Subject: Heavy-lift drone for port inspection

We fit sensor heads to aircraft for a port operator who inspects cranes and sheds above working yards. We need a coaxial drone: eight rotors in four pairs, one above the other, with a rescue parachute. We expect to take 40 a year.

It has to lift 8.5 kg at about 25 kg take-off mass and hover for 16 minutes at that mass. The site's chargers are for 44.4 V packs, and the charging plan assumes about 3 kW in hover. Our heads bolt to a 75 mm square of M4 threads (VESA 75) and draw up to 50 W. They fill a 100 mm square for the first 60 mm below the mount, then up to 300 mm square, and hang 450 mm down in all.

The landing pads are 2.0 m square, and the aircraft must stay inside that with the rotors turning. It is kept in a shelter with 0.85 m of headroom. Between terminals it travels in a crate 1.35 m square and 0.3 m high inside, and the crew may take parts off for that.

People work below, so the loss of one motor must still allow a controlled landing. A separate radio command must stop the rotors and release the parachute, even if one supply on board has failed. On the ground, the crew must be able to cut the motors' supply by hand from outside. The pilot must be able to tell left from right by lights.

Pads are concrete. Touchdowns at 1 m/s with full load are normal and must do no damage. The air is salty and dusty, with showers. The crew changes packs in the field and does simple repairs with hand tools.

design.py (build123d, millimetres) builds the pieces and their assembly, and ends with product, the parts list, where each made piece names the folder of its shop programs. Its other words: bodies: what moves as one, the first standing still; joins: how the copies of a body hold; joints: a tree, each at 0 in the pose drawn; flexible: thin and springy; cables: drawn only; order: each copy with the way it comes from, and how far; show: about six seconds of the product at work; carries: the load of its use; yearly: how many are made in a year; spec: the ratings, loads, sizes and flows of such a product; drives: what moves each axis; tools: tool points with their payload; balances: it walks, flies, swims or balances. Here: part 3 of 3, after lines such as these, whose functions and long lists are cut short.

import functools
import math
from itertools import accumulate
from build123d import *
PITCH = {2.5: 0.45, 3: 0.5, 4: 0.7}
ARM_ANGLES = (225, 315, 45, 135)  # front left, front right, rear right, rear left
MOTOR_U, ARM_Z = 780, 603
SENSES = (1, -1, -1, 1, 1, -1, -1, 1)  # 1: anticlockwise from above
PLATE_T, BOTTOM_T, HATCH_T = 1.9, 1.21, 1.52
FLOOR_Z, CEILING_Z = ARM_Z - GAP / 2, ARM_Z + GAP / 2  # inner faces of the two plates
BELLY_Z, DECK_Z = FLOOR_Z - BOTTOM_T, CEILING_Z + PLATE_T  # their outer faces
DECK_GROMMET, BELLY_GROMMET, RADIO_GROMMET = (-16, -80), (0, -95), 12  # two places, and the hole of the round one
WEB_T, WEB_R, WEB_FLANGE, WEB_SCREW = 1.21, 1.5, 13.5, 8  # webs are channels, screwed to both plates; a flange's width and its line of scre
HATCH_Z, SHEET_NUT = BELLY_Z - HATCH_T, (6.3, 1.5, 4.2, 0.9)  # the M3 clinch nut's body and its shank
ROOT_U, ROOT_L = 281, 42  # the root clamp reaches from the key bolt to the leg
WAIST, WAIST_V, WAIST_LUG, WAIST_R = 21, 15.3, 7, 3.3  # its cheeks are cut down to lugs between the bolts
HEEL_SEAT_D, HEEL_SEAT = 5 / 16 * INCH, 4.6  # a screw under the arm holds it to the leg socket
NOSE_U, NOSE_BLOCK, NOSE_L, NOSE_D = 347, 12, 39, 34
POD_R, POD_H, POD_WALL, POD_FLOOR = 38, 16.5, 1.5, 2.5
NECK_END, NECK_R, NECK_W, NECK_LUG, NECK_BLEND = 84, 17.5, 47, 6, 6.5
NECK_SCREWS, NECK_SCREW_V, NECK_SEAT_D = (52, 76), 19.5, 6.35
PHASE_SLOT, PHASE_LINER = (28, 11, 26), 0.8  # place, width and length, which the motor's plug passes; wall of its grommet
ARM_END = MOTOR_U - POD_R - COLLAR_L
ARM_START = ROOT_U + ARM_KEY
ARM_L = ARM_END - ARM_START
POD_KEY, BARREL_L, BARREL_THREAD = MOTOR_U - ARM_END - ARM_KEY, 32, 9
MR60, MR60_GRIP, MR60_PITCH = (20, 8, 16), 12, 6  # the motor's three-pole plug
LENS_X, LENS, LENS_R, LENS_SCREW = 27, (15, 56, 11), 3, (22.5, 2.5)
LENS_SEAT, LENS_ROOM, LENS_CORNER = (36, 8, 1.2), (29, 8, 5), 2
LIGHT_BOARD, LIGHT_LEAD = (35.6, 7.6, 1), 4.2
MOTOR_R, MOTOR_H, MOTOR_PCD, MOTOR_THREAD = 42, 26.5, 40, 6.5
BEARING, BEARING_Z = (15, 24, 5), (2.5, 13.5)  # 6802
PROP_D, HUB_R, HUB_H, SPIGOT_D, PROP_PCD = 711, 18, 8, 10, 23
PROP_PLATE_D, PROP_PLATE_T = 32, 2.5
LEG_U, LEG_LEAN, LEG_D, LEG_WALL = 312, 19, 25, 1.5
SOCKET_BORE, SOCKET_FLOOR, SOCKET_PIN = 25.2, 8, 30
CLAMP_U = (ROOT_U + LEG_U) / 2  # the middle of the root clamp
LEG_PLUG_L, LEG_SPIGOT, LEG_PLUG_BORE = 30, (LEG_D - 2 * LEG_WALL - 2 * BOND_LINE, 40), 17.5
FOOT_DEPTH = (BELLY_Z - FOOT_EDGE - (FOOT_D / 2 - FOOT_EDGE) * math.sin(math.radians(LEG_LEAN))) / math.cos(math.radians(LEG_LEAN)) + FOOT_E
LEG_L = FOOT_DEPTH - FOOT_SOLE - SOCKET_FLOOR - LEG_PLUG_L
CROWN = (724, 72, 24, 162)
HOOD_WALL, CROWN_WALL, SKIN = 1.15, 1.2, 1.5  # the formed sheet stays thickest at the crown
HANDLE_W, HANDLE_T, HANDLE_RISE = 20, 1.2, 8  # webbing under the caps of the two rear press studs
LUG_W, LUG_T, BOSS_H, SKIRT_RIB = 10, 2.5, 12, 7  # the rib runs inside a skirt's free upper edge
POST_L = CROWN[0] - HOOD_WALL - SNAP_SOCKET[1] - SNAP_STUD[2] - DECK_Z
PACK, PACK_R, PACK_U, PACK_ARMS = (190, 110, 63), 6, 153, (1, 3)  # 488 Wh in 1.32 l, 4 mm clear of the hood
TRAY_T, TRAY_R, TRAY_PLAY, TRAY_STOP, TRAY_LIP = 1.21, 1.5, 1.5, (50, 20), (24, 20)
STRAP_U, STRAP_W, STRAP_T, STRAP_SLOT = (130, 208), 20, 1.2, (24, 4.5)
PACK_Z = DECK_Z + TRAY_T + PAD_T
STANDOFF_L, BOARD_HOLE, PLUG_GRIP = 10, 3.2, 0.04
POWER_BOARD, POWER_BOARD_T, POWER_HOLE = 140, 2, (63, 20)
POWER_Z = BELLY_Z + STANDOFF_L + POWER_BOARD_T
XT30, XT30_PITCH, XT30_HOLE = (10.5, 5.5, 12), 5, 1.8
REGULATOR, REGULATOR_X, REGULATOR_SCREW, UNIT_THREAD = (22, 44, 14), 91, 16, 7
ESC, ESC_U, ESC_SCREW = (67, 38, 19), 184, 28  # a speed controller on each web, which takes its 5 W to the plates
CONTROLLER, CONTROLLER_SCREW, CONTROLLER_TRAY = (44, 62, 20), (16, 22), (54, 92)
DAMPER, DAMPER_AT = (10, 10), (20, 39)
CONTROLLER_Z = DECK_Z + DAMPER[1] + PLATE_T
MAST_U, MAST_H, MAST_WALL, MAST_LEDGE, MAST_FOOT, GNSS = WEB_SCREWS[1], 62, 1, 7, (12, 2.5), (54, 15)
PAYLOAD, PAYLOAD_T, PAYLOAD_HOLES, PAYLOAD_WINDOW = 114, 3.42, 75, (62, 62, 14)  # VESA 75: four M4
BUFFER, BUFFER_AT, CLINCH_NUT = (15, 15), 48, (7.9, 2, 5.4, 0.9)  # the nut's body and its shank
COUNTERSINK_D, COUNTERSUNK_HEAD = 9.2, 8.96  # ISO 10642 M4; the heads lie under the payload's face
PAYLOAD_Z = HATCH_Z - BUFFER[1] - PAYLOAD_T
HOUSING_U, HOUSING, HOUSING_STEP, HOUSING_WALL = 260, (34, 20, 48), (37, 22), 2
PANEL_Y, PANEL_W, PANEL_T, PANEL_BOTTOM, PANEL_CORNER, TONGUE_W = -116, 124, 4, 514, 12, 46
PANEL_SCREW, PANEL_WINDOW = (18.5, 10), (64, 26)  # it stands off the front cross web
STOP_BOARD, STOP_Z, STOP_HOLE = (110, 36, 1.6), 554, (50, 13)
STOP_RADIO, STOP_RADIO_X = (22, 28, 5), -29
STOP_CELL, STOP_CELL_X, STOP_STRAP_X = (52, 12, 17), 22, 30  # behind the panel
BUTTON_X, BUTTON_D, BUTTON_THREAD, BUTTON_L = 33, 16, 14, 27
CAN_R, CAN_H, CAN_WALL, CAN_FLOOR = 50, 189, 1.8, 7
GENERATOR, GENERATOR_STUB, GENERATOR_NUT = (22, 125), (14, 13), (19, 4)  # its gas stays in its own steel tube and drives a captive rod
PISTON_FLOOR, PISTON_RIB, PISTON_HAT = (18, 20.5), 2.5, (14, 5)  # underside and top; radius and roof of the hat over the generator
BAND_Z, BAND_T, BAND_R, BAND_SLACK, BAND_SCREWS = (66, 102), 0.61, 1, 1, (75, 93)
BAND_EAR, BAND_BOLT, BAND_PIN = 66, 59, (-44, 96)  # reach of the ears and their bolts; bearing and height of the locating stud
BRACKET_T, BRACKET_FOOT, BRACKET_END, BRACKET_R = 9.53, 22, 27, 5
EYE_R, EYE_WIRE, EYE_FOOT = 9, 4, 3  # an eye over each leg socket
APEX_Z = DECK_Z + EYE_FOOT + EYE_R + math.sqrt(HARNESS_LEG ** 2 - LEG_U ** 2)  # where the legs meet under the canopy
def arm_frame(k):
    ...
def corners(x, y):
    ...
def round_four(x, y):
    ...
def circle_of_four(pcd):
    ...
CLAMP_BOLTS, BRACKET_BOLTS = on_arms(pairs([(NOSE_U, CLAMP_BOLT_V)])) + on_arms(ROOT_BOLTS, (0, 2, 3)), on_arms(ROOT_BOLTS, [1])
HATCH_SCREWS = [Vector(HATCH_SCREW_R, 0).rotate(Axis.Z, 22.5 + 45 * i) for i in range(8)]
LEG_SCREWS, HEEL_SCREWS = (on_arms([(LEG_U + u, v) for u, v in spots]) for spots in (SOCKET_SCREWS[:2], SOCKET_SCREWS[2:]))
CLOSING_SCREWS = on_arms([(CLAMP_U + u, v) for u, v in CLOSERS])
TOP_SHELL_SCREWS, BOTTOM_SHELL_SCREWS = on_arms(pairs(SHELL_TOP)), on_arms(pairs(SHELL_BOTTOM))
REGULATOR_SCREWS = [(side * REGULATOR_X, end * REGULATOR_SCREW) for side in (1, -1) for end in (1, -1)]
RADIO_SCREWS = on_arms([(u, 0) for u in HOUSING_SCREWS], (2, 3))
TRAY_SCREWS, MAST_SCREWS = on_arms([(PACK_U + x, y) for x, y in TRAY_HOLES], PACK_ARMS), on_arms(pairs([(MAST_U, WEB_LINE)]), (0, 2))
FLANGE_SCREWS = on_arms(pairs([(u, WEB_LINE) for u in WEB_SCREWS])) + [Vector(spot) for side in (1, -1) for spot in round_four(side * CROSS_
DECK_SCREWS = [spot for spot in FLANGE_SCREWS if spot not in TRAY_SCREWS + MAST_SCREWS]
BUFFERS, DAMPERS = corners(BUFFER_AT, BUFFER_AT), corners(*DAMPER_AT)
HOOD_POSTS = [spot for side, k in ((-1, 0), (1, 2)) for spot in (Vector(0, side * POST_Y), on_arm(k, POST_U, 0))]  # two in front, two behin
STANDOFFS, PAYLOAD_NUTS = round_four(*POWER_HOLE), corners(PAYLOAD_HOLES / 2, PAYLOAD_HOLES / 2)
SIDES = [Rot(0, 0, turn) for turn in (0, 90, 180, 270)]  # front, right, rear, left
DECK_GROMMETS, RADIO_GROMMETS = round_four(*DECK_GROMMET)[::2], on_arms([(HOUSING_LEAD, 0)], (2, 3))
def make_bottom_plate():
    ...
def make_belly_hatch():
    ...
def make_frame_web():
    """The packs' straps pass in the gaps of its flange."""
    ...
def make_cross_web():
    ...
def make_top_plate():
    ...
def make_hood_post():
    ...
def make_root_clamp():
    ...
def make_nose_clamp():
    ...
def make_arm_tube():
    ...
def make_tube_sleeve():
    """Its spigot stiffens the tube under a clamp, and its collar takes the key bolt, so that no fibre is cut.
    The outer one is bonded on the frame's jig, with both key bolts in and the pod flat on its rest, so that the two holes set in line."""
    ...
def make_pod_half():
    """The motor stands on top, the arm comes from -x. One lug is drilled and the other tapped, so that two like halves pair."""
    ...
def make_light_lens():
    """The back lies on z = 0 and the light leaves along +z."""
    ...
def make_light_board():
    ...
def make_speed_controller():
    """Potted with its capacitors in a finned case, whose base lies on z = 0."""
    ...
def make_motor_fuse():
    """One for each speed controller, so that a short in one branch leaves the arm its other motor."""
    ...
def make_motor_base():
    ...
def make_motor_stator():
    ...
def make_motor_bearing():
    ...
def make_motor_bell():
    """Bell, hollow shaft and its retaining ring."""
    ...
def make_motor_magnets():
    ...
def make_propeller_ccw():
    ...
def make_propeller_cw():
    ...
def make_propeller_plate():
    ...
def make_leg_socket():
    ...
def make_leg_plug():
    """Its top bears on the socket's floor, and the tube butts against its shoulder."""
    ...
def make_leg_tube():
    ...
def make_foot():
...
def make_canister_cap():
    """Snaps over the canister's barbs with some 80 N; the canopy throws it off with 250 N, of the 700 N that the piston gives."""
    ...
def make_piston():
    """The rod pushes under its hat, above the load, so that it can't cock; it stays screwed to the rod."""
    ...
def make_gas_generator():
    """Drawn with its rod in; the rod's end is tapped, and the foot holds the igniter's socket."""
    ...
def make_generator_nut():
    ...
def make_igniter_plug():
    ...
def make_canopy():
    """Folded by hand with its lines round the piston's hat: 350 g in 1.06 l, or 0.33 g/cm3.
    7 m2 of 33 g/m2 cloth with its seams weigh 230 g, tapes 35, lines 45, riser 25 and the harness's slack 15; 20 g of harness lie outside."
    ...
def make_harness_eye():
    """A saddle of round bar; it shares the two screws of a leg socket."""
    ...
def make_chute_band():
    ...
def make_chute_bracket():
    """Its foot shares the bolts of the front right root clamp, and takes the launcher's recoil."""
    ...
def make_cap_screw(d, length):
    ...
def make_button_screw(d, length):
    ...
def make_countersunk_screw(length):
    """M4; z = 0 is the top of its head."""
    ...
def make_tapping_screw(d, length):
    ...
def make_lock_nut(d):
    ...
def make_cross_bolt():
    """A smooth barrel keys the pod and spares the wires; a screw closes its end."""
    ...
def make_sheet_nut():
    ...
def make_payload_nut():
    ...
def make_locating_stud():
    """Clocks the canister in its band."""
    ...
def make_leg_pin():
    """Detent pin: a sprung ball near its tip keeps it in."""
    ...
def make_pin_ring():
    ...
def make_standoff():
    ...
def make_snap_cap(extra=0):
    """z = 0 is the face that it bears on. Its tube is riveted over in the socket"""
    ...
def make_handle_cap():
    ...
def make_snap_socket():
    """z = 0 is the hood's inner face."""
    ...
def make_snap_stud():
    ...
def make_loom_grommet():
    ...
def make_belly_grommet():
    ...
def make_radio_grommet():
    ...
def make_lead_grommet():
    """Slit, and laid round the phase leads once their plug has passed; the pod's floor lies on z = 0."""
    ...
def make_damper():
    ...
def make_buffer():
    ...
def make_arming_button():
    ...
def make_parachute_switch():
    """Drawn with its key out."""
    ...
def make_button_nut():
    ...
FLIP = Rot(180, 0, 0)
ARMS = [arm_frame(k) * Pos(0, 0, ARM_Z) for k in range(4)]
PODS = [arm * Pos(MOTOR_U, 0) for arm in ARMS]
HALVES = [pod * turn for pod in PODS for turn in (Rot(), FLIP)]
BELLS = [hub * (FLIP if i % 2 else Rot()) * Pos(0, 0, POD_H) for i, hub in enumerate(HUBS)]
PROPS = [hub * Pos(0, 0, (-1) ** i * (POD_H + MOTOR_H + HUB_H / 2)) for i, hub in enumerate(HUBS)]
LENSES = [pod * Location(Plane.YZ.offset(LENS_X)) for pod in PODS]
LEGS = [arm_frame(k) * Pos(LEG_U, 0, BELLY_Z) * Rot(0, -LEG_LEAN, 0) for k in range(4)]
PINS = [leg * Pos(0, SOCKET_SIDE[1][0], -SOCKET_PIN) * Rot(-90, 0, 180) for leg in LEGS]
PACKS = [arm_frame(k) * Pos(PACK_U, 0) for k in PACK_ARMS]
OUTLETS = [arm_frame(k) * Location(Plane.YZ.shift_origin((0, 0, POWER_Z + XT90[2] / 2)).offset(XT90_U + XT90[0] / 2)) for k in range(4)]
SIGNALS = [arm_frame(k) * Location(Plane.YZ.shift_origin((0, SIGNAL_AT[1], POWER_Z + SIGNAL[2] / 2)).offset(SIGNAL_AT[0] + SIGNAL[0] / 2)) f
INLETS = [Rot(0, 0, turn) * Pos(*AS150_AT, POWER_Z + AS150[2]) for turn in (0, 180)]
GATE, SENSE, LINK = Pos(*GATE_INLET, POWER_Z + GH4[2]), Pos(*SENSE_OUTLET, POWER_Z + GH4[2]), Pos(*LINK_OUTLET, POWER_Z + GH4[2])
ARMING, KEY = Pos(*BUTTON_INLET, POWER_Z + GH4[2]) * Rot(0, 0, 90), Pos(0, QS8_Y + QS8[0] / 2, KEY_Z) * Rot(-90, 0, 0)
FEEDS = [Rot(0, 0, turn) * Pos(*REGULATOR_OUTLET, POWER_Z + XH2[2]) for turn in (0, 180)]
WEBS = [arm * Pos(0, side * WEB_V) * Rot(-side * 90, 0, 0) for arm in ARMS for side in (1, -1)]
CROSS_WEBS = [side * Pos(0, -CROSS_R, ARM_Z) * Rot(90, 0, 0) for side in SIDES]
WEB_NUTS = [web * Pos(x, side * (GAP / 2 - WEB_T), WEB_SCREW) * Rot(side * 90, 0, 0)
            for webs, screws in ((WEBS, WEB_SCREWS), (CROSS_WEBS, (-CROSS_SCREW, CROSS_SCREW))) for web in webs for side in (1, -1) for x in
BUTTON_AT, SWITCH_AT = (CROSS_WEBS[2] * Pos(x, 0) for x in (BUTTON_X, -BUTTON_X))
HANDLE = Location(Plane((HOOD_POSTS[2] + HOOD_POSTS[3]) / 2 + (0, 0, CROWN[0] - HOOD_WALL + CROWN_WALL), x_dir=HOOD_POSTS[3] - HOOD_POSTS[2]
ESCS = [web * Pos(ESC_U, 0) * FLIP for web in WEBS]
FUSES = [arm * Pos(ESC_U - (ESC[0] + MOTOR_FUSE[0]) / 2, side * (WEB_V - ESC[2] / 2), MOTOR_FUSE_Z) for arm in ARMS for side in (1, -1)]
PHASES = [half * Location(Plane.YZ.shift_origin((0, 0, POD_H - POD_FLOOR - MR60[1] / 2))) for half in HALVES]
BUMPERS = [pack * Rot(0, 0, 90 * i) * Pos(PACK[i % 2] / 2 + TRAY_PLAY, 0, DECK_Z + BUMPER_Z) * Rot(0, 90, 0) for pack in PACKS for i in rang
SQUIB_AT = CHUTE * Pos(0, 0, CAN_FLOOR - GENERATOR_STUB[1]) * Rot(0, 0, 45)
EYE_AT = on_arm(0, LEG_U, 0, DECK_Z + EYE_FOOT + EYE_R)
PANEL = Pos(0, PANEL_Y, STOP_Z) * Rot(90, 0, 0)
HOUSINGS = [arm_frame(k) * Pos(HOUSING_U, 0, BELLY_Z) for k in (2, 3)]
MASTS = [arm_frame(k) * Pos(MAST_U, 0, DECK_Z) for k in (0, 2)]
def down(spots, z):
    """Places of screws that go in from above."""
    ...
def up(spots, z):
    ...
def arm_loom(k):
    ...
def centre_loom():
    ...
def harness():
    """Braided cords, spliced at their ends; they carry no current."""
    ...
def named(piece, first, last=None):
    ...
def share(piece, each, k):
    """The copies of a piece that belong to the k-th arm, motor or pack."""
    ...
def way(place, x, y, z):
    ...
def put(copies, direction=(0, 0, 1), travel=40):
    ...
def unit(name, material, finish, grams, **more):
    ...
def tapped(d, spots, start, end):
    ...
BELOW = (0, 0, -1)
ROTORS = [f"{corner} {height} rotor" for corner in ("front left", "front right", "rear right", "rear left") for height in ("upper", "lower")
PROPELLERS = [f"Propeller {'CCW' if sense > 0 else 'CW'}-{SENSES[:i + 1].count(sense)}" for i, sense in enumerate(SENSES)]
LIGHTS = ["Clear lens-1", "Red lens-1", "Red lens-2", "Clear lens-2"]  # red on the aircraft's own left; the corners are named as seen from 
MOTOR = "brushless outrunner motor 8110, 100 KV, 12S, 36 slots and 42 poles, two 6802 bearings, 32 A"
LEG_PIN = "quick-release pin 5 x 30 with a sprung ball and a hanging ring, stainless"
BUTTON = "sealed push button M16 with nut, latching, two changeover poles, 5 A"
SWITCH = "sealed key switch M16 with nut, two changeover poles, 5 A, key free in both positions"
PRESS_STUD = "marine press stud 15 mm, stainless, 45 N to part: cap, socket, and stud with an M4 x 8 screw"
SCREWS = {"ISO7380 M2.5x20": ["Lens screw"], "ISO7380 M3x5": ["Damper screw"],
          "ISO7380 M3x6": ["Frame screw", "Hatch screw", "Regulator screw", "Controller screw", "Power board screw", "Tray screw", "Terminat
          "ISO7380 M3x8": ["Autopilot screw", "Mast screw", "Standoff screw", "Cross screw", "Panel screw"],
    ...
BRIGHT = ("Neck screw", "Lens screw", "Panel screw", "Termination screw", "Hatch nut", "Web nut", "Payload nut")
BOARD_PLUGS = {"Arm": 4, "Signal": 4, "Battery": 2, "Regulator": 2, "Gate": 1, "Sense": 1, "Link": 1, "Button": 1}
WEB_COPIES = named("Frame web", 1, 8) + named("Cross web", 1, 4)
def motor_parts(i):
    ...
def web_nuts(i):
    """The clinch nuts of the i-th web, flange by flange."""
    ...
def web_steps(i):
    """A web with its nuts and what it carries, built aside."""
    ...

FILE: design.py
def arm_steps(k):
    """An arm's tube with its inner sleeve, and its pod with motors, light and outer sleeve, built aside."""
    out, steps = way(ARMS[k], 1, 0, 0), []
    for i in (2 * k, 2 * k + 1):
        half, plug_z = HALVES[i], POD_H - POD_FLOOR
        outside, inside = way(half, 0, 0, 1), way(half, 0, 0, -1)
        # The plug goes ahead of its motor, nose first through the slot, and is then laid flat
        steps.append({"group": f"drive {i + 1}", "steps": [
            {"put": named("Pod half", i + 1)},
            {"put": named("Motor plug", i + 1), "turn": {"at": list((half * Pos(MR60_GRIP, 0, plug_z)).position), "axis": way(half, 0, 1, 0), "angle": -90},
             "path": [way(half, PHASE_SLOT[0] - MR60_GRIP - MR60[1] / 2, 0, 0), way(half, 0, 0, 40)]},
            {"put": named("Motor socket", i + 1), "path": [way(half, -MR60[2] / 2 - 1, 0, 0), way(half, 0, 0, -30)]},
            put(motor_parts(i), outside), put(share("Motor screw", 4, i), inside), put(named("Lead grommet", i + 1), inside, 20)]})
    return steps + [
        {"group": f"light {k + 1}", "steps": [{"put": [LIGHTS[k]]}, put(named("Light board", k + 1), way(ARMS[k], -1, 0, 0), 20)]},
        {"group": f"pod {k + 1}", "steps": [
            {"put": named("Tube sleeve", 2 * k + 2)}, put([f"@drive {2 * k + 1}"]), put([f"@drive {2 * k + 2}"], BELOW), put(named("Cross bolt", k + 1), travel=50),
            put(named("Cross screw", k + 1), BELOW), put([f"@light {k + 1}"], out), put(share("Lens screw", 2, k), out)]},
        {"group": f"arm {k + 1}", "steps": [{"put": named("Arm tube", k + 1)}, put(named("Tube sleeve", 2 * k + 1), way(ARMS[k], -1, 0, 0), 50)]}]

def order():
    front, back, chute_up, chute_down = (0, -1, 0), (0, 1, 0), way(CHUTE, 0, 0, 1), way(CHUTE, 0, 0, -1)
    steps = [step for k in range(4) for step in arm_steps(k)] + [web_steps(i) for i in range(12)]
    steps += [{"group": f"leg {k + 1}", "steps": [{"put": named("Leg tube", k + 1)}, put(named("Leg plug", k + 1), way(leg, 0, 0, 1), 60), put(named("Foot", k + 1), way(leg, 0, 0, -1))]}
              for k, leg in enumerate(LEGS)]
    steps += [
        {"group": "power", "steps": [{"put": ["Power board-1"]}, put([copy for kind, count in BOARD_PLUGS.items() for copy in named(f"{kind} socket", 1, count)]),
                                     put(["Key socket-1"]), put(["Payload socket-1"], BELOW)]},
        {"group": "carrier", "steps": [{"put": ["Payload plate-1"]}, put(named("Payload nut", 1, 4))]},
        {"group": "hatch", "steps": [
            {"put": ["Belly hatch-1"]}, put(named("Standoff", 1, 4)), put(named("Power board screw", 5, 8), BELOW), put(named("Payload buffer", 1, 4), BELOW), put(named("Buffer screw", 1, 4)),
            put(["@carrier"], BELOW), put(named("Carrier screw", 1, 4), BELOW), put(["@power"]), put(named("Power board screw", 1, 4))]},
        {"group": "autopilot", "steps": [{"put": ["Controller tray-1"]}, put(["Flight controller-1"]), put(named("Autopilot screw", 1, 4), BELOW)]},
        {"group": "deck", "steps": [
            {"put": ["Top plate-1"]}, put(named("Loom grommet", 1, 2), travel=10),
            put(named("Damper", 1, 4)), put(named("Damper screw", 1, 4), BELOW), put(["@autopilot"]), put(named("Damper screw", 5, 8)),
            put(named("Hood post", 1, 4)), put(named("Post screw", 1, 4), BELOW), put(named("Snap stud", 1, 4))]},
        {"group": "termination", "steps": [{"put": ["Termination board-1"]}, put(["Termination receiver-1"], front)]},
        {"group": "panel", "steps": [
            {"put": ["Front panel-1"]}, put(named("Standoff", 5, 8), front), put(named("Standoff screw", 1, 4), back),
            put(["@termination"], front), put(named("Termination screw", 1, 4), front), put(["Termination battery-1"], back), {"put": ["Panel strap-1"], "in_place": "threaded"}]},
        {"group": "telemetry", "steps": [{"put": ["Radio housing-1"]}, put(["Telemetry radio-1"], travel=60)]},
        {"group": "control", "steps": [{"put": ["Radio housing-2"]}, put(["Control receiver-1"], travel=60)]},
        {"group": "parachute", "steps": [
            {"put": ["Canister-1"]}, put(["Chute band-1"], chute_down, 120), put(["Locating stud-1"], way(CHUTE * BAND_PIN_AT, 0, 0, 1)),
            put(["Chute bracket-1"], way(CHUTE, 0, 1, 0)), put(named("Band bolt", 1, 2), way(CHUTE, 1, 0, 0)), put(named("Band nut", 1, 2), way(CHUTE, -1, 0, 0)),
            put(["Gas generator-1"], chute_up, 200), put(["Generator nut-1"], chute_down), *[put([copy], chute_up, 200) for copy in ("Piston-1", "Piston screw-1", "Canopy-1", "Canister cap-1")]]},
        {"group": "cover", "steps": [{"put": ["Hood-1"]}, put(["Hood handle-1"]), put(named("Snap cap", 1, 2) + named("Handle cap", 1, 2)), put(named("Snap socket", 1, 4), BELOW)]},
        # The frame is built on a jig, which holds up the clamp bolts as pilots for all that follows, has pins in place of the bracket's bolts, and a rest under each pod
        {"put": ["Bottom plate-1"]}, put(named("Hatch nut", 1, 8)), put(["Belly grommet-1"] + named("Radio grommet", 1, 2), travel=10),
        put(named("Regulator", 1, 2)), put(named("Regulator screw", 1, 4), BELOW),
        put(["@telemetry"], BELOW), put(["@control"], BELOW), put(named("Housing screw", 1, 4)),
        # Each web stands on its flange and is screwed down; no glue sets in the frame
        *[put([f"@web {n}"], travel=60) for n in range(1, 13)], put(named("Frame screw", 1, 40), BELOW),
        put(named("Clamp bolt", 1, 17), BELOW, 80), put(named("Root clamp", 1, 4) + named("Nose clamp", 1, 4), travel=70), put(named("Leg socket", 1, 4), BELOW), put(named("Heel screw", 1, 4)),
        *[put([f"@arm {k + 1}"], travel=120) for k in range(4)], put(named("Root clamp", 5, 8) + named("Nose clamp", 5, 8), travel=50), put(named("Closing screw", 1, 8)),
        # With the tubes keyed and clamped, each pod is pushed on with wet epoxy on its sleeve and wax in its neck, and cures flat on its rest; its neck is then closed
        *[put([f"@pod {k + 1}"], way(ARMS[k], 1, 0, 0), 60) for k in range(4)],
        *[put([screw for k in range(4) for screw in share("Neck screw", 2, 2 * k + i)], side) for i, side in enumerate(((0, 0, 1), BELOW))],
        put(["@hatch"], BELOW, 60), put(named("Hatch screw", 1, 8), BELOW), put(named("Regulator plug", 1, 2) + ["Gate plug-1", "Sense plug-1", "Link plug-1", "Button plug-1"]),
        *[{"put": [f"{kind} plug-{k + 1}"], "path": [way(ARMS[k], 12, 0, 0), [0, 0, 60]]} for k in range(4) for kind in ("Signal", "Arm")],
        put(named("Side skirt", 1, 2) + ["Right skirt-1", "Left skirt-1"], travel=70), put(["Rear skirt-1"], back, 120), put(named("Skirt screw", 1, 16), BELOW),
        put(["@deck"], travel=60), put(named("Frame screw", 41, 64)), put(named("Clamp nut", 1, 17)), put(named("Harness eye", 1, 4)), put(named("Socket screw", 1, 8), travel=70),
        put(named("Battery tray", 1, 2)), put(named("Tray screw", 1, 12)), put(named("Battery pad", 1, 2)),
        *[put(named("Pack bumper", n), way(place, 0, 0, -1), 10) for n, place in enumerate(BUMPERS, 1)],
        put(named("Antenna mast", 1, 2)), put(named("Mast screw", 1, 4), travel=90), put(named("Satellite receiver", 1, 2)),
        put(["@panel"], front, 80), put(named("Panel screw", 1, 4), front), put(named("Belt", 1, 3) + ["Riser belt-1"]), put(named("Belt screw", 1, 16)), put(["Hood gasket-1"], travel=120),
        {"put": ["@parachute"], "path": [[0, 0, -6], way(ARMS[1], 0, -150, 0)]}, put(named("Bracket bolt", 1, 3), BELOW, 100), put(named("Clamp nut", 18, 20))]
    for k in range(4):
        steps += [put([f"@leg {k + 1}"], way(LEGS[k], 0, 0, -1), 60), put(named("Leg pin", k + 1) + named("Pin ring", k + 1), way(LEGS[k], 0, 1, 0), 45)]
    steps += [put(named("Battery", 1, 2), travel=80), {"put": named("Battery strap", 1, 4), "in_place": "threaded"}, put(named("Battery plug", 1, 2)),
              put(["@cover"], travel=120), put(["Igniter plug-1"], chute_down)]
    for i, half in enumerate(HALVES):
        steps += [put(copies, way(half, 0, 0, 1)) for copies in ([PROPELLERS[i]], named("Propeller plate", i + 1), share("Propeller screw", 4, i))]
    return steps + [put(["Power key-1"], back, 100)]


def joins():
    found = [["Payload socket-1", "Power board-1", "solder"], ["Key socket-1", "Power board-1", "solder"], ["Termination receiver-1", "Termination board-1", "solder"],
             ["Chute band-1", "Canister-1", "clamp"],  # its two bolts draw the ears in to the bracket
             ["Canister cap-1", "Canister-1", "snap"], ["Locating stud-1", "Canister-1", "glue"]]
    # Clinch nuts hold by the sheet that flows into their undercut and not by a tight fit, and their screws draw them onto it
    for nuts, sheet in ((named("Hatch nut", 1, 8), "Bottom plate-1"), (named("Payload nut", 1, 4), "Payload plate-1"), *[(sum(web_nuts(i), []), web) for i, web in enumerate(WEB_COPIES)]):
        found += [[nut, sheet, "press"] for nut in nuts]
    found += [[grommet, "Bottom plate-1", "snap"] for grommet in ["Belly grommet-1"] + named("Radio grommet", 1, 2)] + [[grommet, "Top plate-1", "snap"] for grommet in named("Loom grommet", 1, 2)]
    found += [["Hood gasket-1", belt, "glue"] for belt in named("Belt", 1, 3) + ["Riser belt-1"]]
    for k in range(4):
        n = k + 1
        found += [[sleeve, f"Arm tube-{n}", "glue"] for sleeve in share("Tube sleeve", 2, k)]
        found += [[f"Light board-{n}", LIGHTS[k], "glue"], [f"Leg plug-{n}", f"Leg tube-{n}", "glue"], [f"Foot-{n}", f"Leg tube-{n}", "glue"]]
        found += [[(named("Snap cap", 1, 2) + named("Handle cap", 1, 2))[k], f"Snap socket-{n}", "crimp"], [f"Snap socket-{n}", f"Snap stud-{n}", "snap"]]
        found += [[f"Leg pin-{n}", f"Leg socket-{n}", "snap"]]  # the pin's own sprung ball catches, and nothing bends
    for n in range(1, 9):
        found += [[f"Lead grommet-{n}", f"Pod half-{n}", "snap"], [f"Motor socket-{n}", f"Pod half-{n}", "glue"], [f"Motor fuse-{n}", f"Speed controller-{n}", "glue"], [f"Pack bumper-{n}", f"Battery tray-{(n + 3) // 4}", "glue"]]
    found += [[socket, "Power board-1", "solder"] for kind, count in BOARD_PLUGS.items() for socket in named(f"{kind} socket", 1, count)]
    # Plugs hold by their sprung contacts or latches, and are pulled by hand
    found += [[f"{kind} plug-{n}", f"{kind} socket-{n}", "press"] for kind, count in {**BOARD_PLUGS, "Motor": 8}.items() for n in range(1, count + 1)]
    found += [["Igniter plug-1", "Gas generator-1", "press"], ["Power key-1", "Key socket-1", "press"]]
    for n, radio in enumerate(("Telemetry radio-1", "Control receiver-1"), 1):
        found += [[f"Battery pad-{n}", f"Battery tray-{n}", "glue"]]
        found += [[radio, f"Radio housing-{n}", "glue"], [f"Satellite receiver-{n}", f"Antenna mast-{n}", "glue"]]  # adhesive foam pads, which peel off
    # Straps pass through their slots and close on themselves by hook and loop, without a knot
    found += [[strap, f"Battery-{n}", "tie"] for n in (1, 2) for strap in share("Battery strap", 2, n - 1)]
    return found + [["Panel strap-1", held, "tie"] for held in ("Termination battery-1", "Front panel-1")]


if __name__ == "__main__":
    root_clamp, nose_clamp, arm_tube, sleeve, pod_half = make_root_clamp(), make_nose_clamp(), make_arm_tube(), make_tube_sleeve(), make_pod_half()
    hood_post, handle_cap, lens, light_board = make_hood_post(), make_handle_cap(), make_light_lens(), make_light_board()
    base, stator, bearing, bell, magnets = make_motor_base(), make_motor_stator(), make_motor_bearing(), make_motor_bell(), make_motor_magnets()
    ccw, cw, prop_plate, esc, motor_fuse = make_propeller_ccw(), make_propeller_cw(), make_propeller_plate(), make_speed_controller(), make_motor_fuse()
    leg_socket, leg_plug, leg_tube, foot, belt, side_skirt = make_leg_socket(), make_leg_plug(), make_leg_tube(), make_foot(), make_belt(), make_side_skirt()
    tray, pad, bumper, battery, strap = make_battery_tray(), make_battery_pad(), make_pack_bumper(), make_battery(), make_battery_strap()
    arm_socket, arm_plug, signal_socket, signal_plug = make_arm_socket(), make_arm_plug(), make_signal_socket(), make_signal_plug()
    motor_socket, motor_plug, regulator_socket, regulator_plug = make_motor_socket(), make_motor_plug(), make_regulator_socket(), make_regulator_plug()
    battery_socket, battery_plug, regulator, mast, receiver = make_battery_socket(), make_battery_plug(), make_regulator(), make_antenna_mast(), make_satellite_receiver()
    housing, standoff, damper, buffer, eye = make_radio_housing(), make_standoff(), make_damper(), make_buffer(), make_harness_eye()
    web, cross_web, snap_cap, snap_socket, snap_stud = make_frame_web(), make_cross_web(), make_snap_cap(), make_snap_socket(), make_snap_stud()
    m2_5x20, m3x5, m3x6, m3x8, m3x16 = (make_button_screw(*size) for size in ((2.5, 20), (3, 5), (3, 6), (3, 8), (3, 16)))
    m4x6, m4x8, m4x10, m4x16, m4x20 = (make_button_screw(4, length) for length in (6, 8, 10, 16, 20))
    neck_screw, closing_screw, clamp_bolt, socket_screw, bracket_bolt = (make_cap_screw(*size) for size in ((3, 12), (3, 16), (4, 55), (4, 60), (4, 80)))
    tapping, countersunk, m4_nut, sheet_nut, payload_nut = make_tapping_screw(2.9, 13), make_countersunk_screw(8), make_lock_nut(4), make_sheet_nut(), make_payload_nut()
    loom_grommet, radio_grommet, lead_grommet, cross_bolt, leg_pin, pin_ring = make_loom_grommet(), make_radio_grommet(), make_lead_grommet(), make_cross_bolt(), make_leg_pin(), make_pin_ring()
    ear = BRACKET_T / 2 + BAND_SLACK + BAND_T
    assembly = Compound(children=[
        Pos(0, 0, BELLY_Z) * make_bottom_plate(),  # Bottom plate-1
        Pos(0, 0, CEILING_Z) * make_top_plate(),  # Top plate-1
        *[place * web for place in WEBS],  # Frame web
        *[place * cross_web for place in CROSS_WEBS],  # Cross web
        *[place * sheet_nut for place in WEB_NUTS],  # Web nut
        Pos(0, 0, HATCH_Z) * make_belly_hatch(),  # Belly hatch-1
        *[place * sheet_nut for place in down(HATCH_SCREWS, FLOOR_Z)],  # Hatch nut
        *[place * m3x6 for place in up(HATCH_SCREWS, HATCH_Z)],  # Hatch screw
        Pos(*BELLY_GROMMET, BELLY_Z) * make_belly_grommet(),  # Belly grommet-1
        *[place * loom_grommet for place in down(DECK_GROMMETS, CEILING_Z)],  # Loom grommet
        *[place * radio_grommet for place in down(RADIO_GROMMETS, BELLY_Z)],  # Radio grommet
        *[place * m3x6 for place in up(FLANGE_SCREWS, BELLY_Z) + down(DECK_SCREWS, DECK_Z) + [CROSS_WEBS[0] * p for p in up(corners(*PANEL_SCREW), 0)]],  # Frame screw
        *[arm * Pos(CLAMP_U, 0) * turn * root_clamp for turn in (FLIP, Rot()) for arm in ARMS],  # Root clamp
        *[place * closing_screw for place in down(CLOSING_SCREWS, ARM_Z + WAIST_LUG)],  # Closing screw
        *[arm * Pos(NOSE_U, 0) * turn * nose_clamp for turn in (FLIP, Rot()) for arm in ARMS],  # Nose clamp
        *[place * clamp_bolt for place in up(CLAMP_BOLTS, BELLY_Z)],  # Clamp bolt
        *[place * bracket_bolt for place in up(BRACKET_BOLTS, BELLY_Z - BRACKET_FOOT)],  # Bracket bolt
        *[place * m4_nut for place in down(CLAMP_BOLTS + BRACKET_BOLTS, DECK_Z)],  # Clamp nut
        *[arm * Pos(ARM_START, 0) * arm_tube for arm in ARMS],  # Arm tube
        *[arm * Pos(u, 0) * Rot(0, turn, 0) * sleeve for arm in ARMS for u, turn in ((ARM_START, 90), (ARM_END, -90))],  # Tube sleeve
        *[half * pod_half for half in HALVES],  # Pod half
        *[half * Pos(PHASE_SLOT[0], 0, POD_H - POD_FLOOR) * lead_grommet for half in HALVES],  # Lead grommet
        *[half * Pos(-x, NECK_SCREW_V, NECK_LUG) * neck_screw for half in HALVES for x in NECK_SCREWS],  # Neck screw
        *[pod * Pos(-POD_KEY, 0, POD_H) * cross_bolt for pod in PODS],  # Cross bolt
        *[pod * Pos(-POD_KEY, 0, -POD_H) * FLIP * m3x8 for pod in PODS],  # Cross screw
        *[half * Pos(0, 0, POD_H) * base for half in HALVES],  # Motor base
        *[half * Pos(0, 0, POD_H) * stator for half in HALVES],  # Motor stator
        *[half * Pos(0, 0, POD_H + z) * bearing for half in HALVES for z in BEARING_Z],  # Motor bearing
        *[place * bell for place in BELLS],  # Motor bell
        *[place * magnets for place in BELLS],  # Motor magnets
        *[half * place * m4x8 for half in HALVES for place in up(circle_of_four(MOTOR_PCD), POD_H - POD_FLOOR)],  # Motor screw
        *[place * motor_socket for place in PHASES],  # Motor socket
        *[place * motor_plug for place in PHASES],  # Motor plug
        *[place * esc for place in ESCS],  # Speed controller
        *[place * motor_fuse for place in FUSES],  # Motor fuse
        *[place * spot * m3x6 for place in ESCS for spot in up([(ESC_SCREW, 0), (-ESC_SCREW, 0)], -WEB_T)],  # Controller screw
        *[place * ccw for place, sense in zip(PROPS, SENSES) if sense > 0],  # Propeller CCW
        *[place * cw for place, sense in zip(PROPS, SENSES) if sense < 0],  # Propeller CW
        *[place * Pos(0, 0, MOTOR_H + HUB_H) * prop_plate for place in BELLS],  # Propeller plate
        *[place * spot * m3x16 for place in BELLS for spot in down(circle_of_four(PROP_PCD), MOTOR_H + HUB_H + PROP_PLATE_T)],  # Propeller screw
        *[LENSES[k] * lens for k in (1, 2)],  # Red lens
        *[LENSES[k] * lens for k in (0, 3)],  # Clear lens
        *[place * Pos(0, 0, LENS_SEAT[2] - LIGHT_BOARD[2]) * light_board for place in LENSES],  # Light board
        *[place * spot * m2_5x20 for place in LENSES for spot in down(round_four(*LENS_SCREW)[::2], LENS[0])],  # Lens screw
        *[leg * leg_socket for leg in LEGS],  # Leg socket
        *[place * m4x16 for place in down(HEEL_SCREWS, FLOOR_Z + HEEL_SEAT)],  # Heel screw
        *[arm_frame(k) * Pos(LEG_U, 0, DECK_Z) * eye for k in range(4)],  # Harness eye
        *[place * socket_screw for place in down(LEG_SCREWS, DECK_Z + EYE_FOOT)],  # Socket screw
        *[leg * Pos(0, 0, -SOCKET_FLOOR) * leg_plug for leg in LEGS],  # Leg plug
        *[leg * Pos(0, 0, -SOCKET_FLOOR - LEG_PLUG_L) * leg_tube for leg in LEGS],  # Leg tube
        *[place * leg_pin for place in PINS],  # Leg pin
        *[place * pin_ring for place in PINS],  # Pin ring
        *[leg * Pos(0, 0, -FOOT_DEPTH) * foot for leg in LEGS],  # Foot
        Location() * make_hood(),  # Hood-1
        *[place * hood_post for place in down(HOOD_POSTS, DECK_Z)],  # Hood post
        *[place * m4x10 for place in up(HOOD_POSTS, CEILING_Z)],  # Post screw
        *[place * snap_stud for place in down(HOOD_POSTS, DECK_Z + POST_L)],  # Snap stud
        *[place * snap_socket for place in down(HOOD_POSTS, CROWN[0] - HOOD_WALL)],  # Snap socket
        *[place * snap_cap for place in down(HOOD_POSTS[:2], HANDLE.position.Z)],  # Snap cap
        *[place * handle_cap for place in down(HOOD_POSTS[2:], HANDLE.position.Z + HANDLE_T)],  # Handle cap
        HANDLE * make_hood_handle(),  # Hood handle-1
        Location() * make_hood_gasket(),  # Hood gasket-1
        *[Rot(0, 0, ARM_ANGLES[k] - ARM_ANGLES[1]) * belt for k in (0, 2, 3)],  # Belt
        Location() * make_riser_belt(),  # Riser belt-1
        *[side * side_skirt for side in SIDES[1::2]],  # Side skirt
        SIDES[2] * make_rear_skirt(),  # Rear skirt-1
        Location() * make_right_skirt(),  # Right skirt-1
        Location() * make_left_skirt(),  # Left skirt-1
        *[place * tapping for place in up(BOTTOM_SHELL_SCREWS, BELLY_Z)],  # Skirt screw
        *[place * tapping for place in down(TOP_SHELL_SCREWS, DECK_Z + LUG_T)],  # Belt screw
        *[pack * Pos(0, 0, DECK_Z) * tray for pack in PACKS],  # Battery tray
        *[place * m3x6 for place in down(TRAY_SCREWS, DECK_Z + TRAY_T)],  # Tray screw
        *[pack * Pos(0, 0, DECK_Z + TRAY_T) * pad for pack in PACKS],  # Battery pad
        *[place * bumper for place in BUMPERS],  # Pack bumper
        *[pack * Pos(0, 0, PACK_Z) * battery for pack in PACKS],  # Battery
        *[arm_frame(k) * Pos(u, 0, CEILING_Z) * strap for k in PACK_ARMS for u in STRAP_U],  # Battery strap
        Pos(0, 0, POWER_Z - POWER_BOARD_T) * make_power_board(),  # Power board-1
        *[place * standoff for place in down(STANDOFFS, BELLY_Z) + [PANEL * p for p in down(corners(*STOP_HOLE), PANEL_T) + down(PANEL_SCREWS, -STANDOFF_L)]],  # Standoff
        *[PANEL * place * m3x8 for place in up(corners(*STOP_HOLE), 0)],  # Standoff screw
        *[place * m3x6 for place in down(STANDOFFS, POWER_Z) + up(STANDOFFS, HATCH_Z)],  # Power board screw
        *[place * arm_socket for place in OUTLETS],  # Arm socket
        *[place * arm_plug for place in OUTLETS],  # Arm plug
        *[place * signal_socket for place in SIGNALS],  # Signal socket
        *[place * signal_plug for place in SIGNALS],  # Signal plug
        *[place * battery_socket for place in INLETS],  # Battery socket
        *[place * battery_plug for place in INLETS],  # Battery plug
        GATE * make_gate_socket(),  # Gate socket-1
        GATE * make_gate_plug(),  # Gate plug-1
        LINK * make_link_socket(),  # Link socket-1
        LINK * make_link_plug(),  # Link plug-1
        ARMING * make_button_socket(),  # Button socket-1
        ARMING * make_button_plug(),  # Button plug-1
        KEY * make_key_socket(),  # Key socket-1
        KEY * make_power_key(),  # Power key-1
        SENSE * make_sense_socket(),  # Sense socket-1
        SENSE * make_sense_plug(),  # Sense plug-1
        *[place * regulator_socket for place in FEEDS],  # Regulator socket
        *[place * regulator_plug for place in FEEDS],  # Regulator plug
        Pos(0, 0, POWER_Z - POWER_BOARD_T - XT30[2]) * FLIP * make_payload_socket(),  # Payload socket-1
        *[Pos(side * REGULATOR_X, 0, FLOOR_Z) * regulator for side in (1, -1)],  # Regulator
        *[place * m3x6 for place in up(REGULATOR_SCREWS, BELLY_Z)],  # Regulator screw
        *[place * damper for place in down(DAMPERS, DECK_Z)],  # Damper
        *[place * m3x5 for place in up(DAMPERS, CEILING_Z) + down(DAMPERS, CONTROLLER_Z)],  # Damper screw
        Pos(0, 0, CONTROLLER_Z - PLATE_T) * make_controller_tray(),  # Controller tray-1
        Pos(0, 0, CONTROLLER_Z) * make_flight_controller(),  # Flight controller-1
        *[place * m3x8 for place in up(corners(*CONTROLLER_SCREW), CONTROLLER_Z - PLATE_T)],  # Autopilot screw
        *[place * mast for place in MASTS],  # Antenna mast
        *[place * m3x8 for place in down(MAST_SCREWS, DECK_Z + MAST_FOOT[1])],  # Mast screw
        *[place * Pos(0, 0, MAST_H) * receiver for place in MASTS],  # Satellite receiver
        *[place * housing for place in HOUSINGS],  # Radio housing
        *[place * tapping for place in down(RADIO_SCREWS, FLOOR_Z)],  # Housing screw
        HOUSINGS[0] * Pos(0, 0, HOUSING_WALL - HOUSING[2]) * make_radio(),  # Telemetry radio-1
        HOUSINGS[1] * Pos(0, 0, HOUSING_WALL - HOUSING[2]) * make_radio(),  # Control receiver-1
        *[place * buffer for place in down(BUFFERS, HATCH_Z - BUFFER[1])],  # Payload buffer
        Pos(0, 0, PAYLOAD_Z) * make_payload_plate(),  # Payload plate-1
        *[place * payload_nut for place in down(PAYLOAD_NUTS, PAYLOAD_Z + PAYLOAD_T)],  # Payload nut
        *[place * m4x6 for place in down(BUFFERS, BELLY_Z)],  # Buffer screw
        *[place * countersunk for place in up(BUFFERS, PAYLOAD_Z + (COUNTERSINK_D - COUNTERSUNK_HEAD) / 2)],  # Carrier screw
        PANEL * make_front_panel(),  # Front panel-1
        *[PANEL * place * m3x8 for place in down(PANEL_SCREWS, PANEL_T)],  # Panel screw
        BUTTON_AT * Pos(0, 0, WEB_T) * make_arming_button(),  # Arming button-1
        BUTTON_AT * make_button_nut(),  # Button nut-1
        SWITCH_AT * Pos(0, 0, WEB_T) * make_parachute_switch(),  # Parachute switch-1
        SWITCH_AT * make_button_nut(),  # Switch nut-1
        PANEL * Pos(0, 0, PANEL_T + STANDOFF_L) * make_termination_board(),  # Termination board-1
        *[PANEL * place * m3x6 for place in down(corners(*STOP_HOLE), PANEL_T + STANDOFF_L + STOP_BOARD[2])],  # Termination screw
        PANEL * Pos(STOP_RADIO_X, 0, PANEL_T + STANDOFF_L + STOP_BOARD[2]) * make_termination_receiver(),  # Termination receiver-1
        Pos(STOP_CELL_X, PANEL_Y + STOP_CELL[1] / 2, PANEL_BOTTOM) * make_termination_battery(),  # Termination battery-1
        Pos(STOP_STRAP_X, PANEL_Y + (STOP_CELL[1] - PANEL_T) / 2, PANEL_BOTTOM) * make_panel_strap(),  # Panel strap-1
        CHUTE * make_canister(),  # Canister-1
        CHUTE * make_canister_cap(),  # Canister cap-1

        CHUTE * Pos(0, 0, CAN_FLOOR) * make_gas_generator(),  # Gas generator-1
        CHUTE * make_generator_nut(),  # Generator nut-1
        SQUIB_AT * make_igniter_plug(),  # Igniter plug-1
        CHUTE * make_piston(),  # Piston-1
        CHUTE * Pos(0, 0, CAN_FLOOR + GENERATOR[1] + PISTON_HAT[1]) * m4x10,  # Piston screw-1
        CHUTE * Pos(0, 0, PISTON_FLOOR[1]) * make_canopy(),  # Canopy-1
        CHUTE * make_chute_band(),  # Chute band-1
        CHUTE * BAND_PIN_AT * make_locating_stud(),  # Locating stud-1
        arm_frame(1) * Location(Plane.YZ.shift_origin((0, 0, BELLY_Z)).offset(ROOT_U)) * make_chute_bracket(),  # Chute bracket-1
        *[CHUTE * Pos(ear, BAND_BOLT, z) * Rot(0, 90, 0) * m4x20 for z in BAND_SCREWS],  # Band bolt
        *[CHUTE * Pos(-ear, BAND_BOLT, z) * Rot(0, -90, 0) * m4_nut for z in BAND_SCREWS],  # Band nut
    ])

LAMINATE, ALUMINIUM, SHEET, BLACK, WHITE = "phenolic laminate", "aluminium 6061-T6", "aluminium 5052-H32", "black anodised", "#f0f0ee paint"
product = {
    "name": "Coaxial eight-rotor heavy-lift drone",
    "yearly": 40,
    "pieces": {
        **{name: {"folder": name.lower().replace(" ", "_"), "material": material, "finish": finish} for material, finish, names in (
            (LAMINATE, "black plastic", ["Front panel"]),
            (ALUMINIUM, BLACK, ["Bottom plate", "Top plate", "Belly hatch", "Controller tray", "Hood post", "Root clamp", "Nose clamp",
                                "Tube sleeve", "Pod half", "Propeller plate", "Leg socket", "Chute bracket", "Payload plate"]),
            ("aluminium 7075-T6", BLACK, ["Leg plug"]),
            (SHEET, BLACK, ["Frame web", "Cross web", "Battery tray"]),
            ("ASA", "#f0f0ee plastic", ["Hood"]),
            ("PA12", WHITE, ["Belt", "Riser belt", "Side skirt", "Rear skirt", "Right skirt", "Left skirt"]),
            ("PA12", "black plastic", ["Antenna mast", "Radio housing", "Canister", "Piston"]),
            ("PA12", "#f5c814 paint", ["Canister cap"]),
            ("foam", "black rubber", ["Battery pad"]),
            ("FR4", "green", ["Power board", "Termination board", "Light board"])) for name in names},
        "Chute band": {"folder": "chute_band", "material": "stainless steel 304", "finish": "black paint", "flexible": True},
        "Red lens": {"folder": "light_lens", "material": "PC", "finish": "#d02030 plastic"},
        "Clear lens": {"folder": "light_lens", "material": "PC", "finish": "clear"},
        "Arm tube": unit(f"roll-wrapped carbon tube 30 x 28, plies at 0 and 45 degrees, 100 GPa along it, cut to {ARM_L:g}", "carbon fibre", "#16181c paint", 64),
        "Leg tube": unit(f"roll-wrapped carbon tube 25 x 22, cut to {LEG_L:.0f}", "carbon fibre", "#16181c paint", 96),
        "Motor base": unit(MOTOR, "aluminium 7075", BLACK, 40, threads=tapped(4, circle_of_four(MOTOR_PCD), 0, MOTOR_THREAD)),
        "Motor stator": unit(MOTOR, "copper on silicon steel", "copper", 125),
        "Motor bearing": unit(MOTOR, "bearing steel", "steel", 7),
        "Motor bell": unit(MOTOR, "aluminium and steel", BLACK, 70, threads=tapped(3, circle_of_four(PROP_PCD), MOTOR_H, MOTOR_H - MOTOR_THREAD)),
        "Motor magnets": unit(MOTOR, "neodymium", "nickel", 30),
        "Propeller CCW": unit("carbon propeller 28 x 9.2 in, anticlockwise", "carbon fibre", "#16181c paint", 92),
        "Propeller CW": unit("carbon propeller 28 x 9.2 in, clockwise", "carbon fibre", "#16181c paint", 92),
        "Speed controller": unit("brushless speed controller for 6S to 14S, 75 V peak, 60 A, potted with its capacitors, with thermal pad", "aluminium", "grey anodised", 72,
                                 threads=tapped(3, [(ESC_SCREW, 0), (-ESC_SCREW, 0)], 0, UNIT_THREAD)),
        "Motor fuse": unit("in-line fuse 40 A, 80 V DC, potted, for 12 AWG", "PA6", "black plastic", 5),
        "Motor socket": unit("MR60 socket, 3 poles, 60 A peak", "PA6", "#e8b820 plastic", 4),
        "Motor plug": unit("MR60 plug, 3 poles, 60 A peak", "PA6", "#e8b820 plastic", 4),
        "Battery": unit("lithium polymer battery pack 12S 44.4 V 11 Ah 15C in shrink wrap, with protection, thermistor and current monitor", "plastic", "#2a4a8a plastic", 2600),
        "Pack bumper": {"bought": "FOOT 8x1.5", "finish": "black rubber"},
        "Battery strap": unit("hook and loop battery strap 20 x 500 with a steel buckle", "fabric", "black fabric", 12, flexible=True),
        "Panel strap": unit("hook and loop strap 20 x 100", "fabric", "black fabric", 2, flexible=True),
        "Battery socket": unit("AS150U board socket, 150 A peak, with signal pins", "PA6", "black plastic", 16),
        "Battery plug": unit("AS150U anti-spark plug, 150 A peak, with signal pins", "PA6", "#e8b820 plastic", 22),
        "Arm socket": unit("XT90PW board socket, 90 A peak", "PA6", "#e8b820 plastic", 9),
        "Arm plug": unit("XT90 plug, 90 A peak", "PA6", "#e8b820 plastic", 9),
        "Signal socket": unit("JST GH board socket, 6 poles", "PA6", "white plastic", 0.3),
        "Signal plug": unit("JST GH plug, 6 poles", "PA6", "white plastic", 0.3),
        "Key socket": unit("QS8 angled board socket, 110 A lasting, 250 A peak", "PA6", "black plastic", 20),
        "Power key": unit("QS8 anti-spark loop key with pull handle, 110 A lasting, 250 A peak", "PA6", "#c0281e plastic", 38),
        "Gate socket": unit("JST GH upright board socket, 14 poles", "PA6", "white plastic", 0.6),
        "Gate plug": unit("JST GH plug, 14 poles", "PA6", "white plastic", 0.6),
        "Link socket": unit("JST GH upright board socket, 8 poles", "PA6", "white plastic", 0.4),
        "Link plug": unit("JST GH plug, 8 poles", "PA6", "white plastic", 0.4),
        "Button socket": unit("JST GH upright board socket, 5 poles", "PA6", "white plastic", 0.3),
        "Button plug": unit("JST GH plug, 5 poles", "PA6", "white plastic", 0.3),
        "Sense socket": unit("JST GH upright board socket, 4 poles", "PA6", "white plastic", 0.2),
        "Sense plug": unit("JST GH plug, 4 poles", "PA6", "white plastic", 0.2),
        "Regulator socket": unit("JST XH upright board socket, 2 poles", "PA6", "white plastic", 0.3),
        "Regulator plug": unit("JST XH plug, 2 poles", "PA6", "white plastic", 0.3),
        "Payload socket": unit("XT30UPB board socket, 15 A", "PA6", "#e8b820 plastic", 1.5),
        "Regulator": unit("step-down regulator module, 100 V to 5.2 V 3 A", "aluminium", "grey anodised", 26, threads=tapped(3, [(0, REGULATOR_SCREW), (0, -REGULATOR_SCREW)], 0, UNIT_THREAD)),
        "Flight controller": unit("flight controller, 5 V 2.5 W, three inertial sensors and two barometers", "aluminium", "#e06a1c paint", 75, threads=tapped(3, corners(*CONTROLLER_SCREW), 0, UNIT_THREAD)),
        "Satellite receiver": unit("GNSS receiver with compass, 5 V 0.6 W", "ABS", "white plastic", 40),
        "Telemetry radio": unit("telemetry radio module 433 MHz with antenna, 5 V 1 W", "ABS", "dark grey plastic", 25),
        "Control receiver": unit("radio control receiver 2.4 GHz with antennas, 5 V 0.5 W", "ABS", "dark grey plastic", 18),
        "Termination receiver": unit("radio receiver module 869 MHz with a wire antenna, coded link, 5 V 0.1 W", "ABS", "black plastic", 4),
        "Termination battery": unit("lithium polymer battery pack 2S 7.4 V 300 mAh, with protection and thermistor", "plastic", "black plastic", 20),
        **{name: unit(kind, "stainless steel 304", "blackened steel", grams, threads=[{"male": True, "d": BUTTON_D, "pitch": 1, "from": [0, 0, 0], "to": [0, 0, -BUTTON_THREAD]}])
           for name, kind, grams in (("Arming button", BUTTON, 14), ("Parachute switch", SWITCH, 18))},
        **{name: unit(kind, "nickel brass", "nickel", 2.8, threads=[{"male": False, "d": BUTTON_D, "pitch": 1, "from": [0, 0, 0], "to": [0, 0, -3]}])
           for name, kind in (("Button nut", BUTTON), ("Switch nut", SWITCH))},
        "Gas generator": unit("sealed pyrotechnic piston actuator, 110 mm stroke, 700 N, igniter 2 ohm 1.2 A in a shorted socket", "steel", "steel", 120,
                              threads=[{"male": True, "d": GENERATOR_STUB[0], "pitch": 1, "from": [0, 0, 0], "to": [0, 0, -GENERATOR_STUB[1]]}, *tapped(4, [(0, 0)], GENERATOR[1], GENERATOR[1] - UNIT_THREAD)]),
        "Generator nut": unit("thin hexagon nut M14 x 1, 19 across flats", "stainless steel 303", "stainless steel", 5,
                              threads=[{"male": False, "d": GENERATOR_STUB[0], "pitch": 1, "from": [0, 0, 0], "to": [0, 0, -GENERATOR_NUT[1]]}]),
        "Igniter plug": unit("angled igniter plug, 2 poles, sealed", "PA6", "#e8b820 plastic", 2),
        "Harness eye": unit("saddle eye of 4 mm bar, holes 37 apart, 8 kN", "stainless steel 316", "stainless steel", 8),
        "Canopy": unit("light rescue parachute 6 m2 for 25 kg, 33 g/m2 ripstop, packs to 1 l, with UHMWPE lines, riser and four-leg harness", "fabric", "#e0601c fabric", 370),
        "Hood gasket": unit("self-adhesive soft polyurethane foam strip 2.5 x 3, cut to length", "foam", "light grey rubber", 3),
        "Snap cap": unit(PRESS_STUD, "stainless steel 304", "stainless steel", 1.2),
        "Handle cap": unit(PRESS_STUD, "stainless steel 304", "stainless steel", 1.3),
        "Hood handle": unit("webbing pull handle 20 x 130 with two eyelets", "fabric", "white fabric", 3, flexible=True),
        "Snap socket": unit(PRESS_STUD, "stainless steel 304", "stainless steel", 1.3),
        "Snap stud": unit(PRESS_STUD, "stainless steel 304", "stainless steel", 2.5, threads=[{"male": True, "d": 4, "pitch": PITCH[4], "from": [0, 0, 0], "to": [0, 0, -8]}]),
        "Loom grommet": unit("oval rubber grommet for a 12 x 30 slot, 2 mm panel", "rubber", "black rubber", 1.5, flexible=True),
        "Belly grommet": unit("oval rubber grommet for a 12 x 30 slot, 1.2 mm panel", "rubber", "black rubber", 1.4, flexible=True),
        "Radio grommet": unit("low rubber grommet for a 12 mm hole, 1.2 mm panel", "rubber", "black rubber", 0.6, flexible=True),
        "Lead grommet": unit("oval rubber grommet for an 11 x 26 slot, 2.5 mm panel", "rubber", "black rubber", 0.5, flexible=True),
        "Foot": unit("rubber ferrule for 25 mm tube", "rubber", "black rubber", 8),
        "Leg pin": unit(LEG_PIN, "stainless steel 304", "stainless steel", 7),
        "Pin ring": unit(LEG_PIN, "stainless steel 304", "stainless steel", 0.9),
        "Damper": unit("silicone buffer mount 10 x 10 M3, two tapped holes", "silicone", "#3060c0 rubber", 2, threads=tapped(3, [(0, 0)], 0, 4) + tapped(3, [(0, 0)], DAMPER[1], DAMPER[1] - 4)),
        "Payload buffer": unit("rubber buffer mount 15 x 15 M4, fail-safe, two deep tapped holes", "rubber", "black rubber", 7,
                               threads=tapped(4, [(0, 0)], 0, 6) + tapped(4, [(0, 0)], BUFFER[1], BUFFER[1] - 6)),
        "Standoff": unit("hexagon standoff M3 x 10, female-female, 5.5 across flats, brass", "brass", "brass", 1.7, threads=tapped(3, [(0, 0)], 0, STANDOFF_L)),
        "Cross bolt": unit("Chicago screw, female half, 4 x 32, tapped M3", "steel", "blackened steel", 3.1, threads=tapped(3, [(0, 0)], -BARREL_L, BARREL_THREAD - BARREL_L)),
        "Locating stud": unit("knurled drive stud 2.5 x 2.5, round head", "stainless steel 303", "stainless steel", 0.25),
        **{name: {"bought": size, "finish": "stainless steel" if name in BRIGHT else "blackened steel"} for size, names in SCREWS.items() for name in names},
    },
    "bodies": {"frame": ["Bottom plate-1"],
               **{rotor: [f"Motor bell-{i + 1}", f"Motor magnets-{i + 1}", PROPELLERS[i], f"Propeller plate-{i + 1}", *share("Propeller screw", 4, i)] for i, rotor in enumerate(ROTORS)}},
    "joins": joins(),
    "joints": [{"name": rotor, "type": "hinge", "on": "frame", "moves": rotor, "at": list(place.position), "axis": [0, 0, 1]} for rotor, place in zip(ROTORS, BELLS)],
    # Direct drive at 0.095 N m an ampere: 21 A lasting, 32 A peak, 3800 rpm under load.
    "drives": [{"joint": rotor, "by": [f"Motor stator-{i + 1}", f"Motor bell-{i + 1}"], "rated": 2, "peak": 3, "speed": 22800, "brake": False} for i, rotor in enumerate(ROTORS)],
    "tools": [{"on": "Payload plate-1", "at": [0, 0, PAYLOAD_Z], "payload_kg": 8.5}],
    "balances": True,
    "cables": [cable for k in range(4) for cable in arm_loom(k)] + centre_loom() + harness(),
    "order": order(),
    "show": [{"move": {rotor: sense * turned_by for rotor, sense in zip(ROTORS, SENSES)}, "seconds": seconds, "steady": True} for turned_by, seconds in ((180, 1), (900, 1.5), (4320, 3.5))],
    "carries": [{"on": ["Payload plate-1"], "newtons": 85}],
    # Loads: twice the thrust of hover on one of the four like arms; the canopy's opening shock of 4 g, all on one leg of the harness;
    # the launcher's recoil; and one foot's share of a touchdown at 1 m/s.
    "spec": {"grams": 16500, "volts": 44.4, "watts": 3000, "run_hours": 0.27, "mates": [["Payload plate-1", "VESA 75"]],
             "loads": [{"on": "Pod half-1", "newtons": 123, "way": [0, 0, 1], "at": list(PODS[0].position)},
                       {"on": "Harness eye-1", "newtons": 1000, "way": list((Vector(0, 0, APEX_Z) - EYE_AT).normalized()), "at": list(EYE_AT)},
                       {"on": "Gas generator-1", "newtons": 700, "way": way(CHUTE, 0, 0, -1), "at": list((CHUTE * Pos(0, 0, CAN_FLOOR)).position)},
                       {"on": "Foot-1", "newtons": 880, "way": [0, 0, 1], "at": list((LEGS[0] * Pos(0, 0, -FOOT_DEPTH)).position)}]},
}
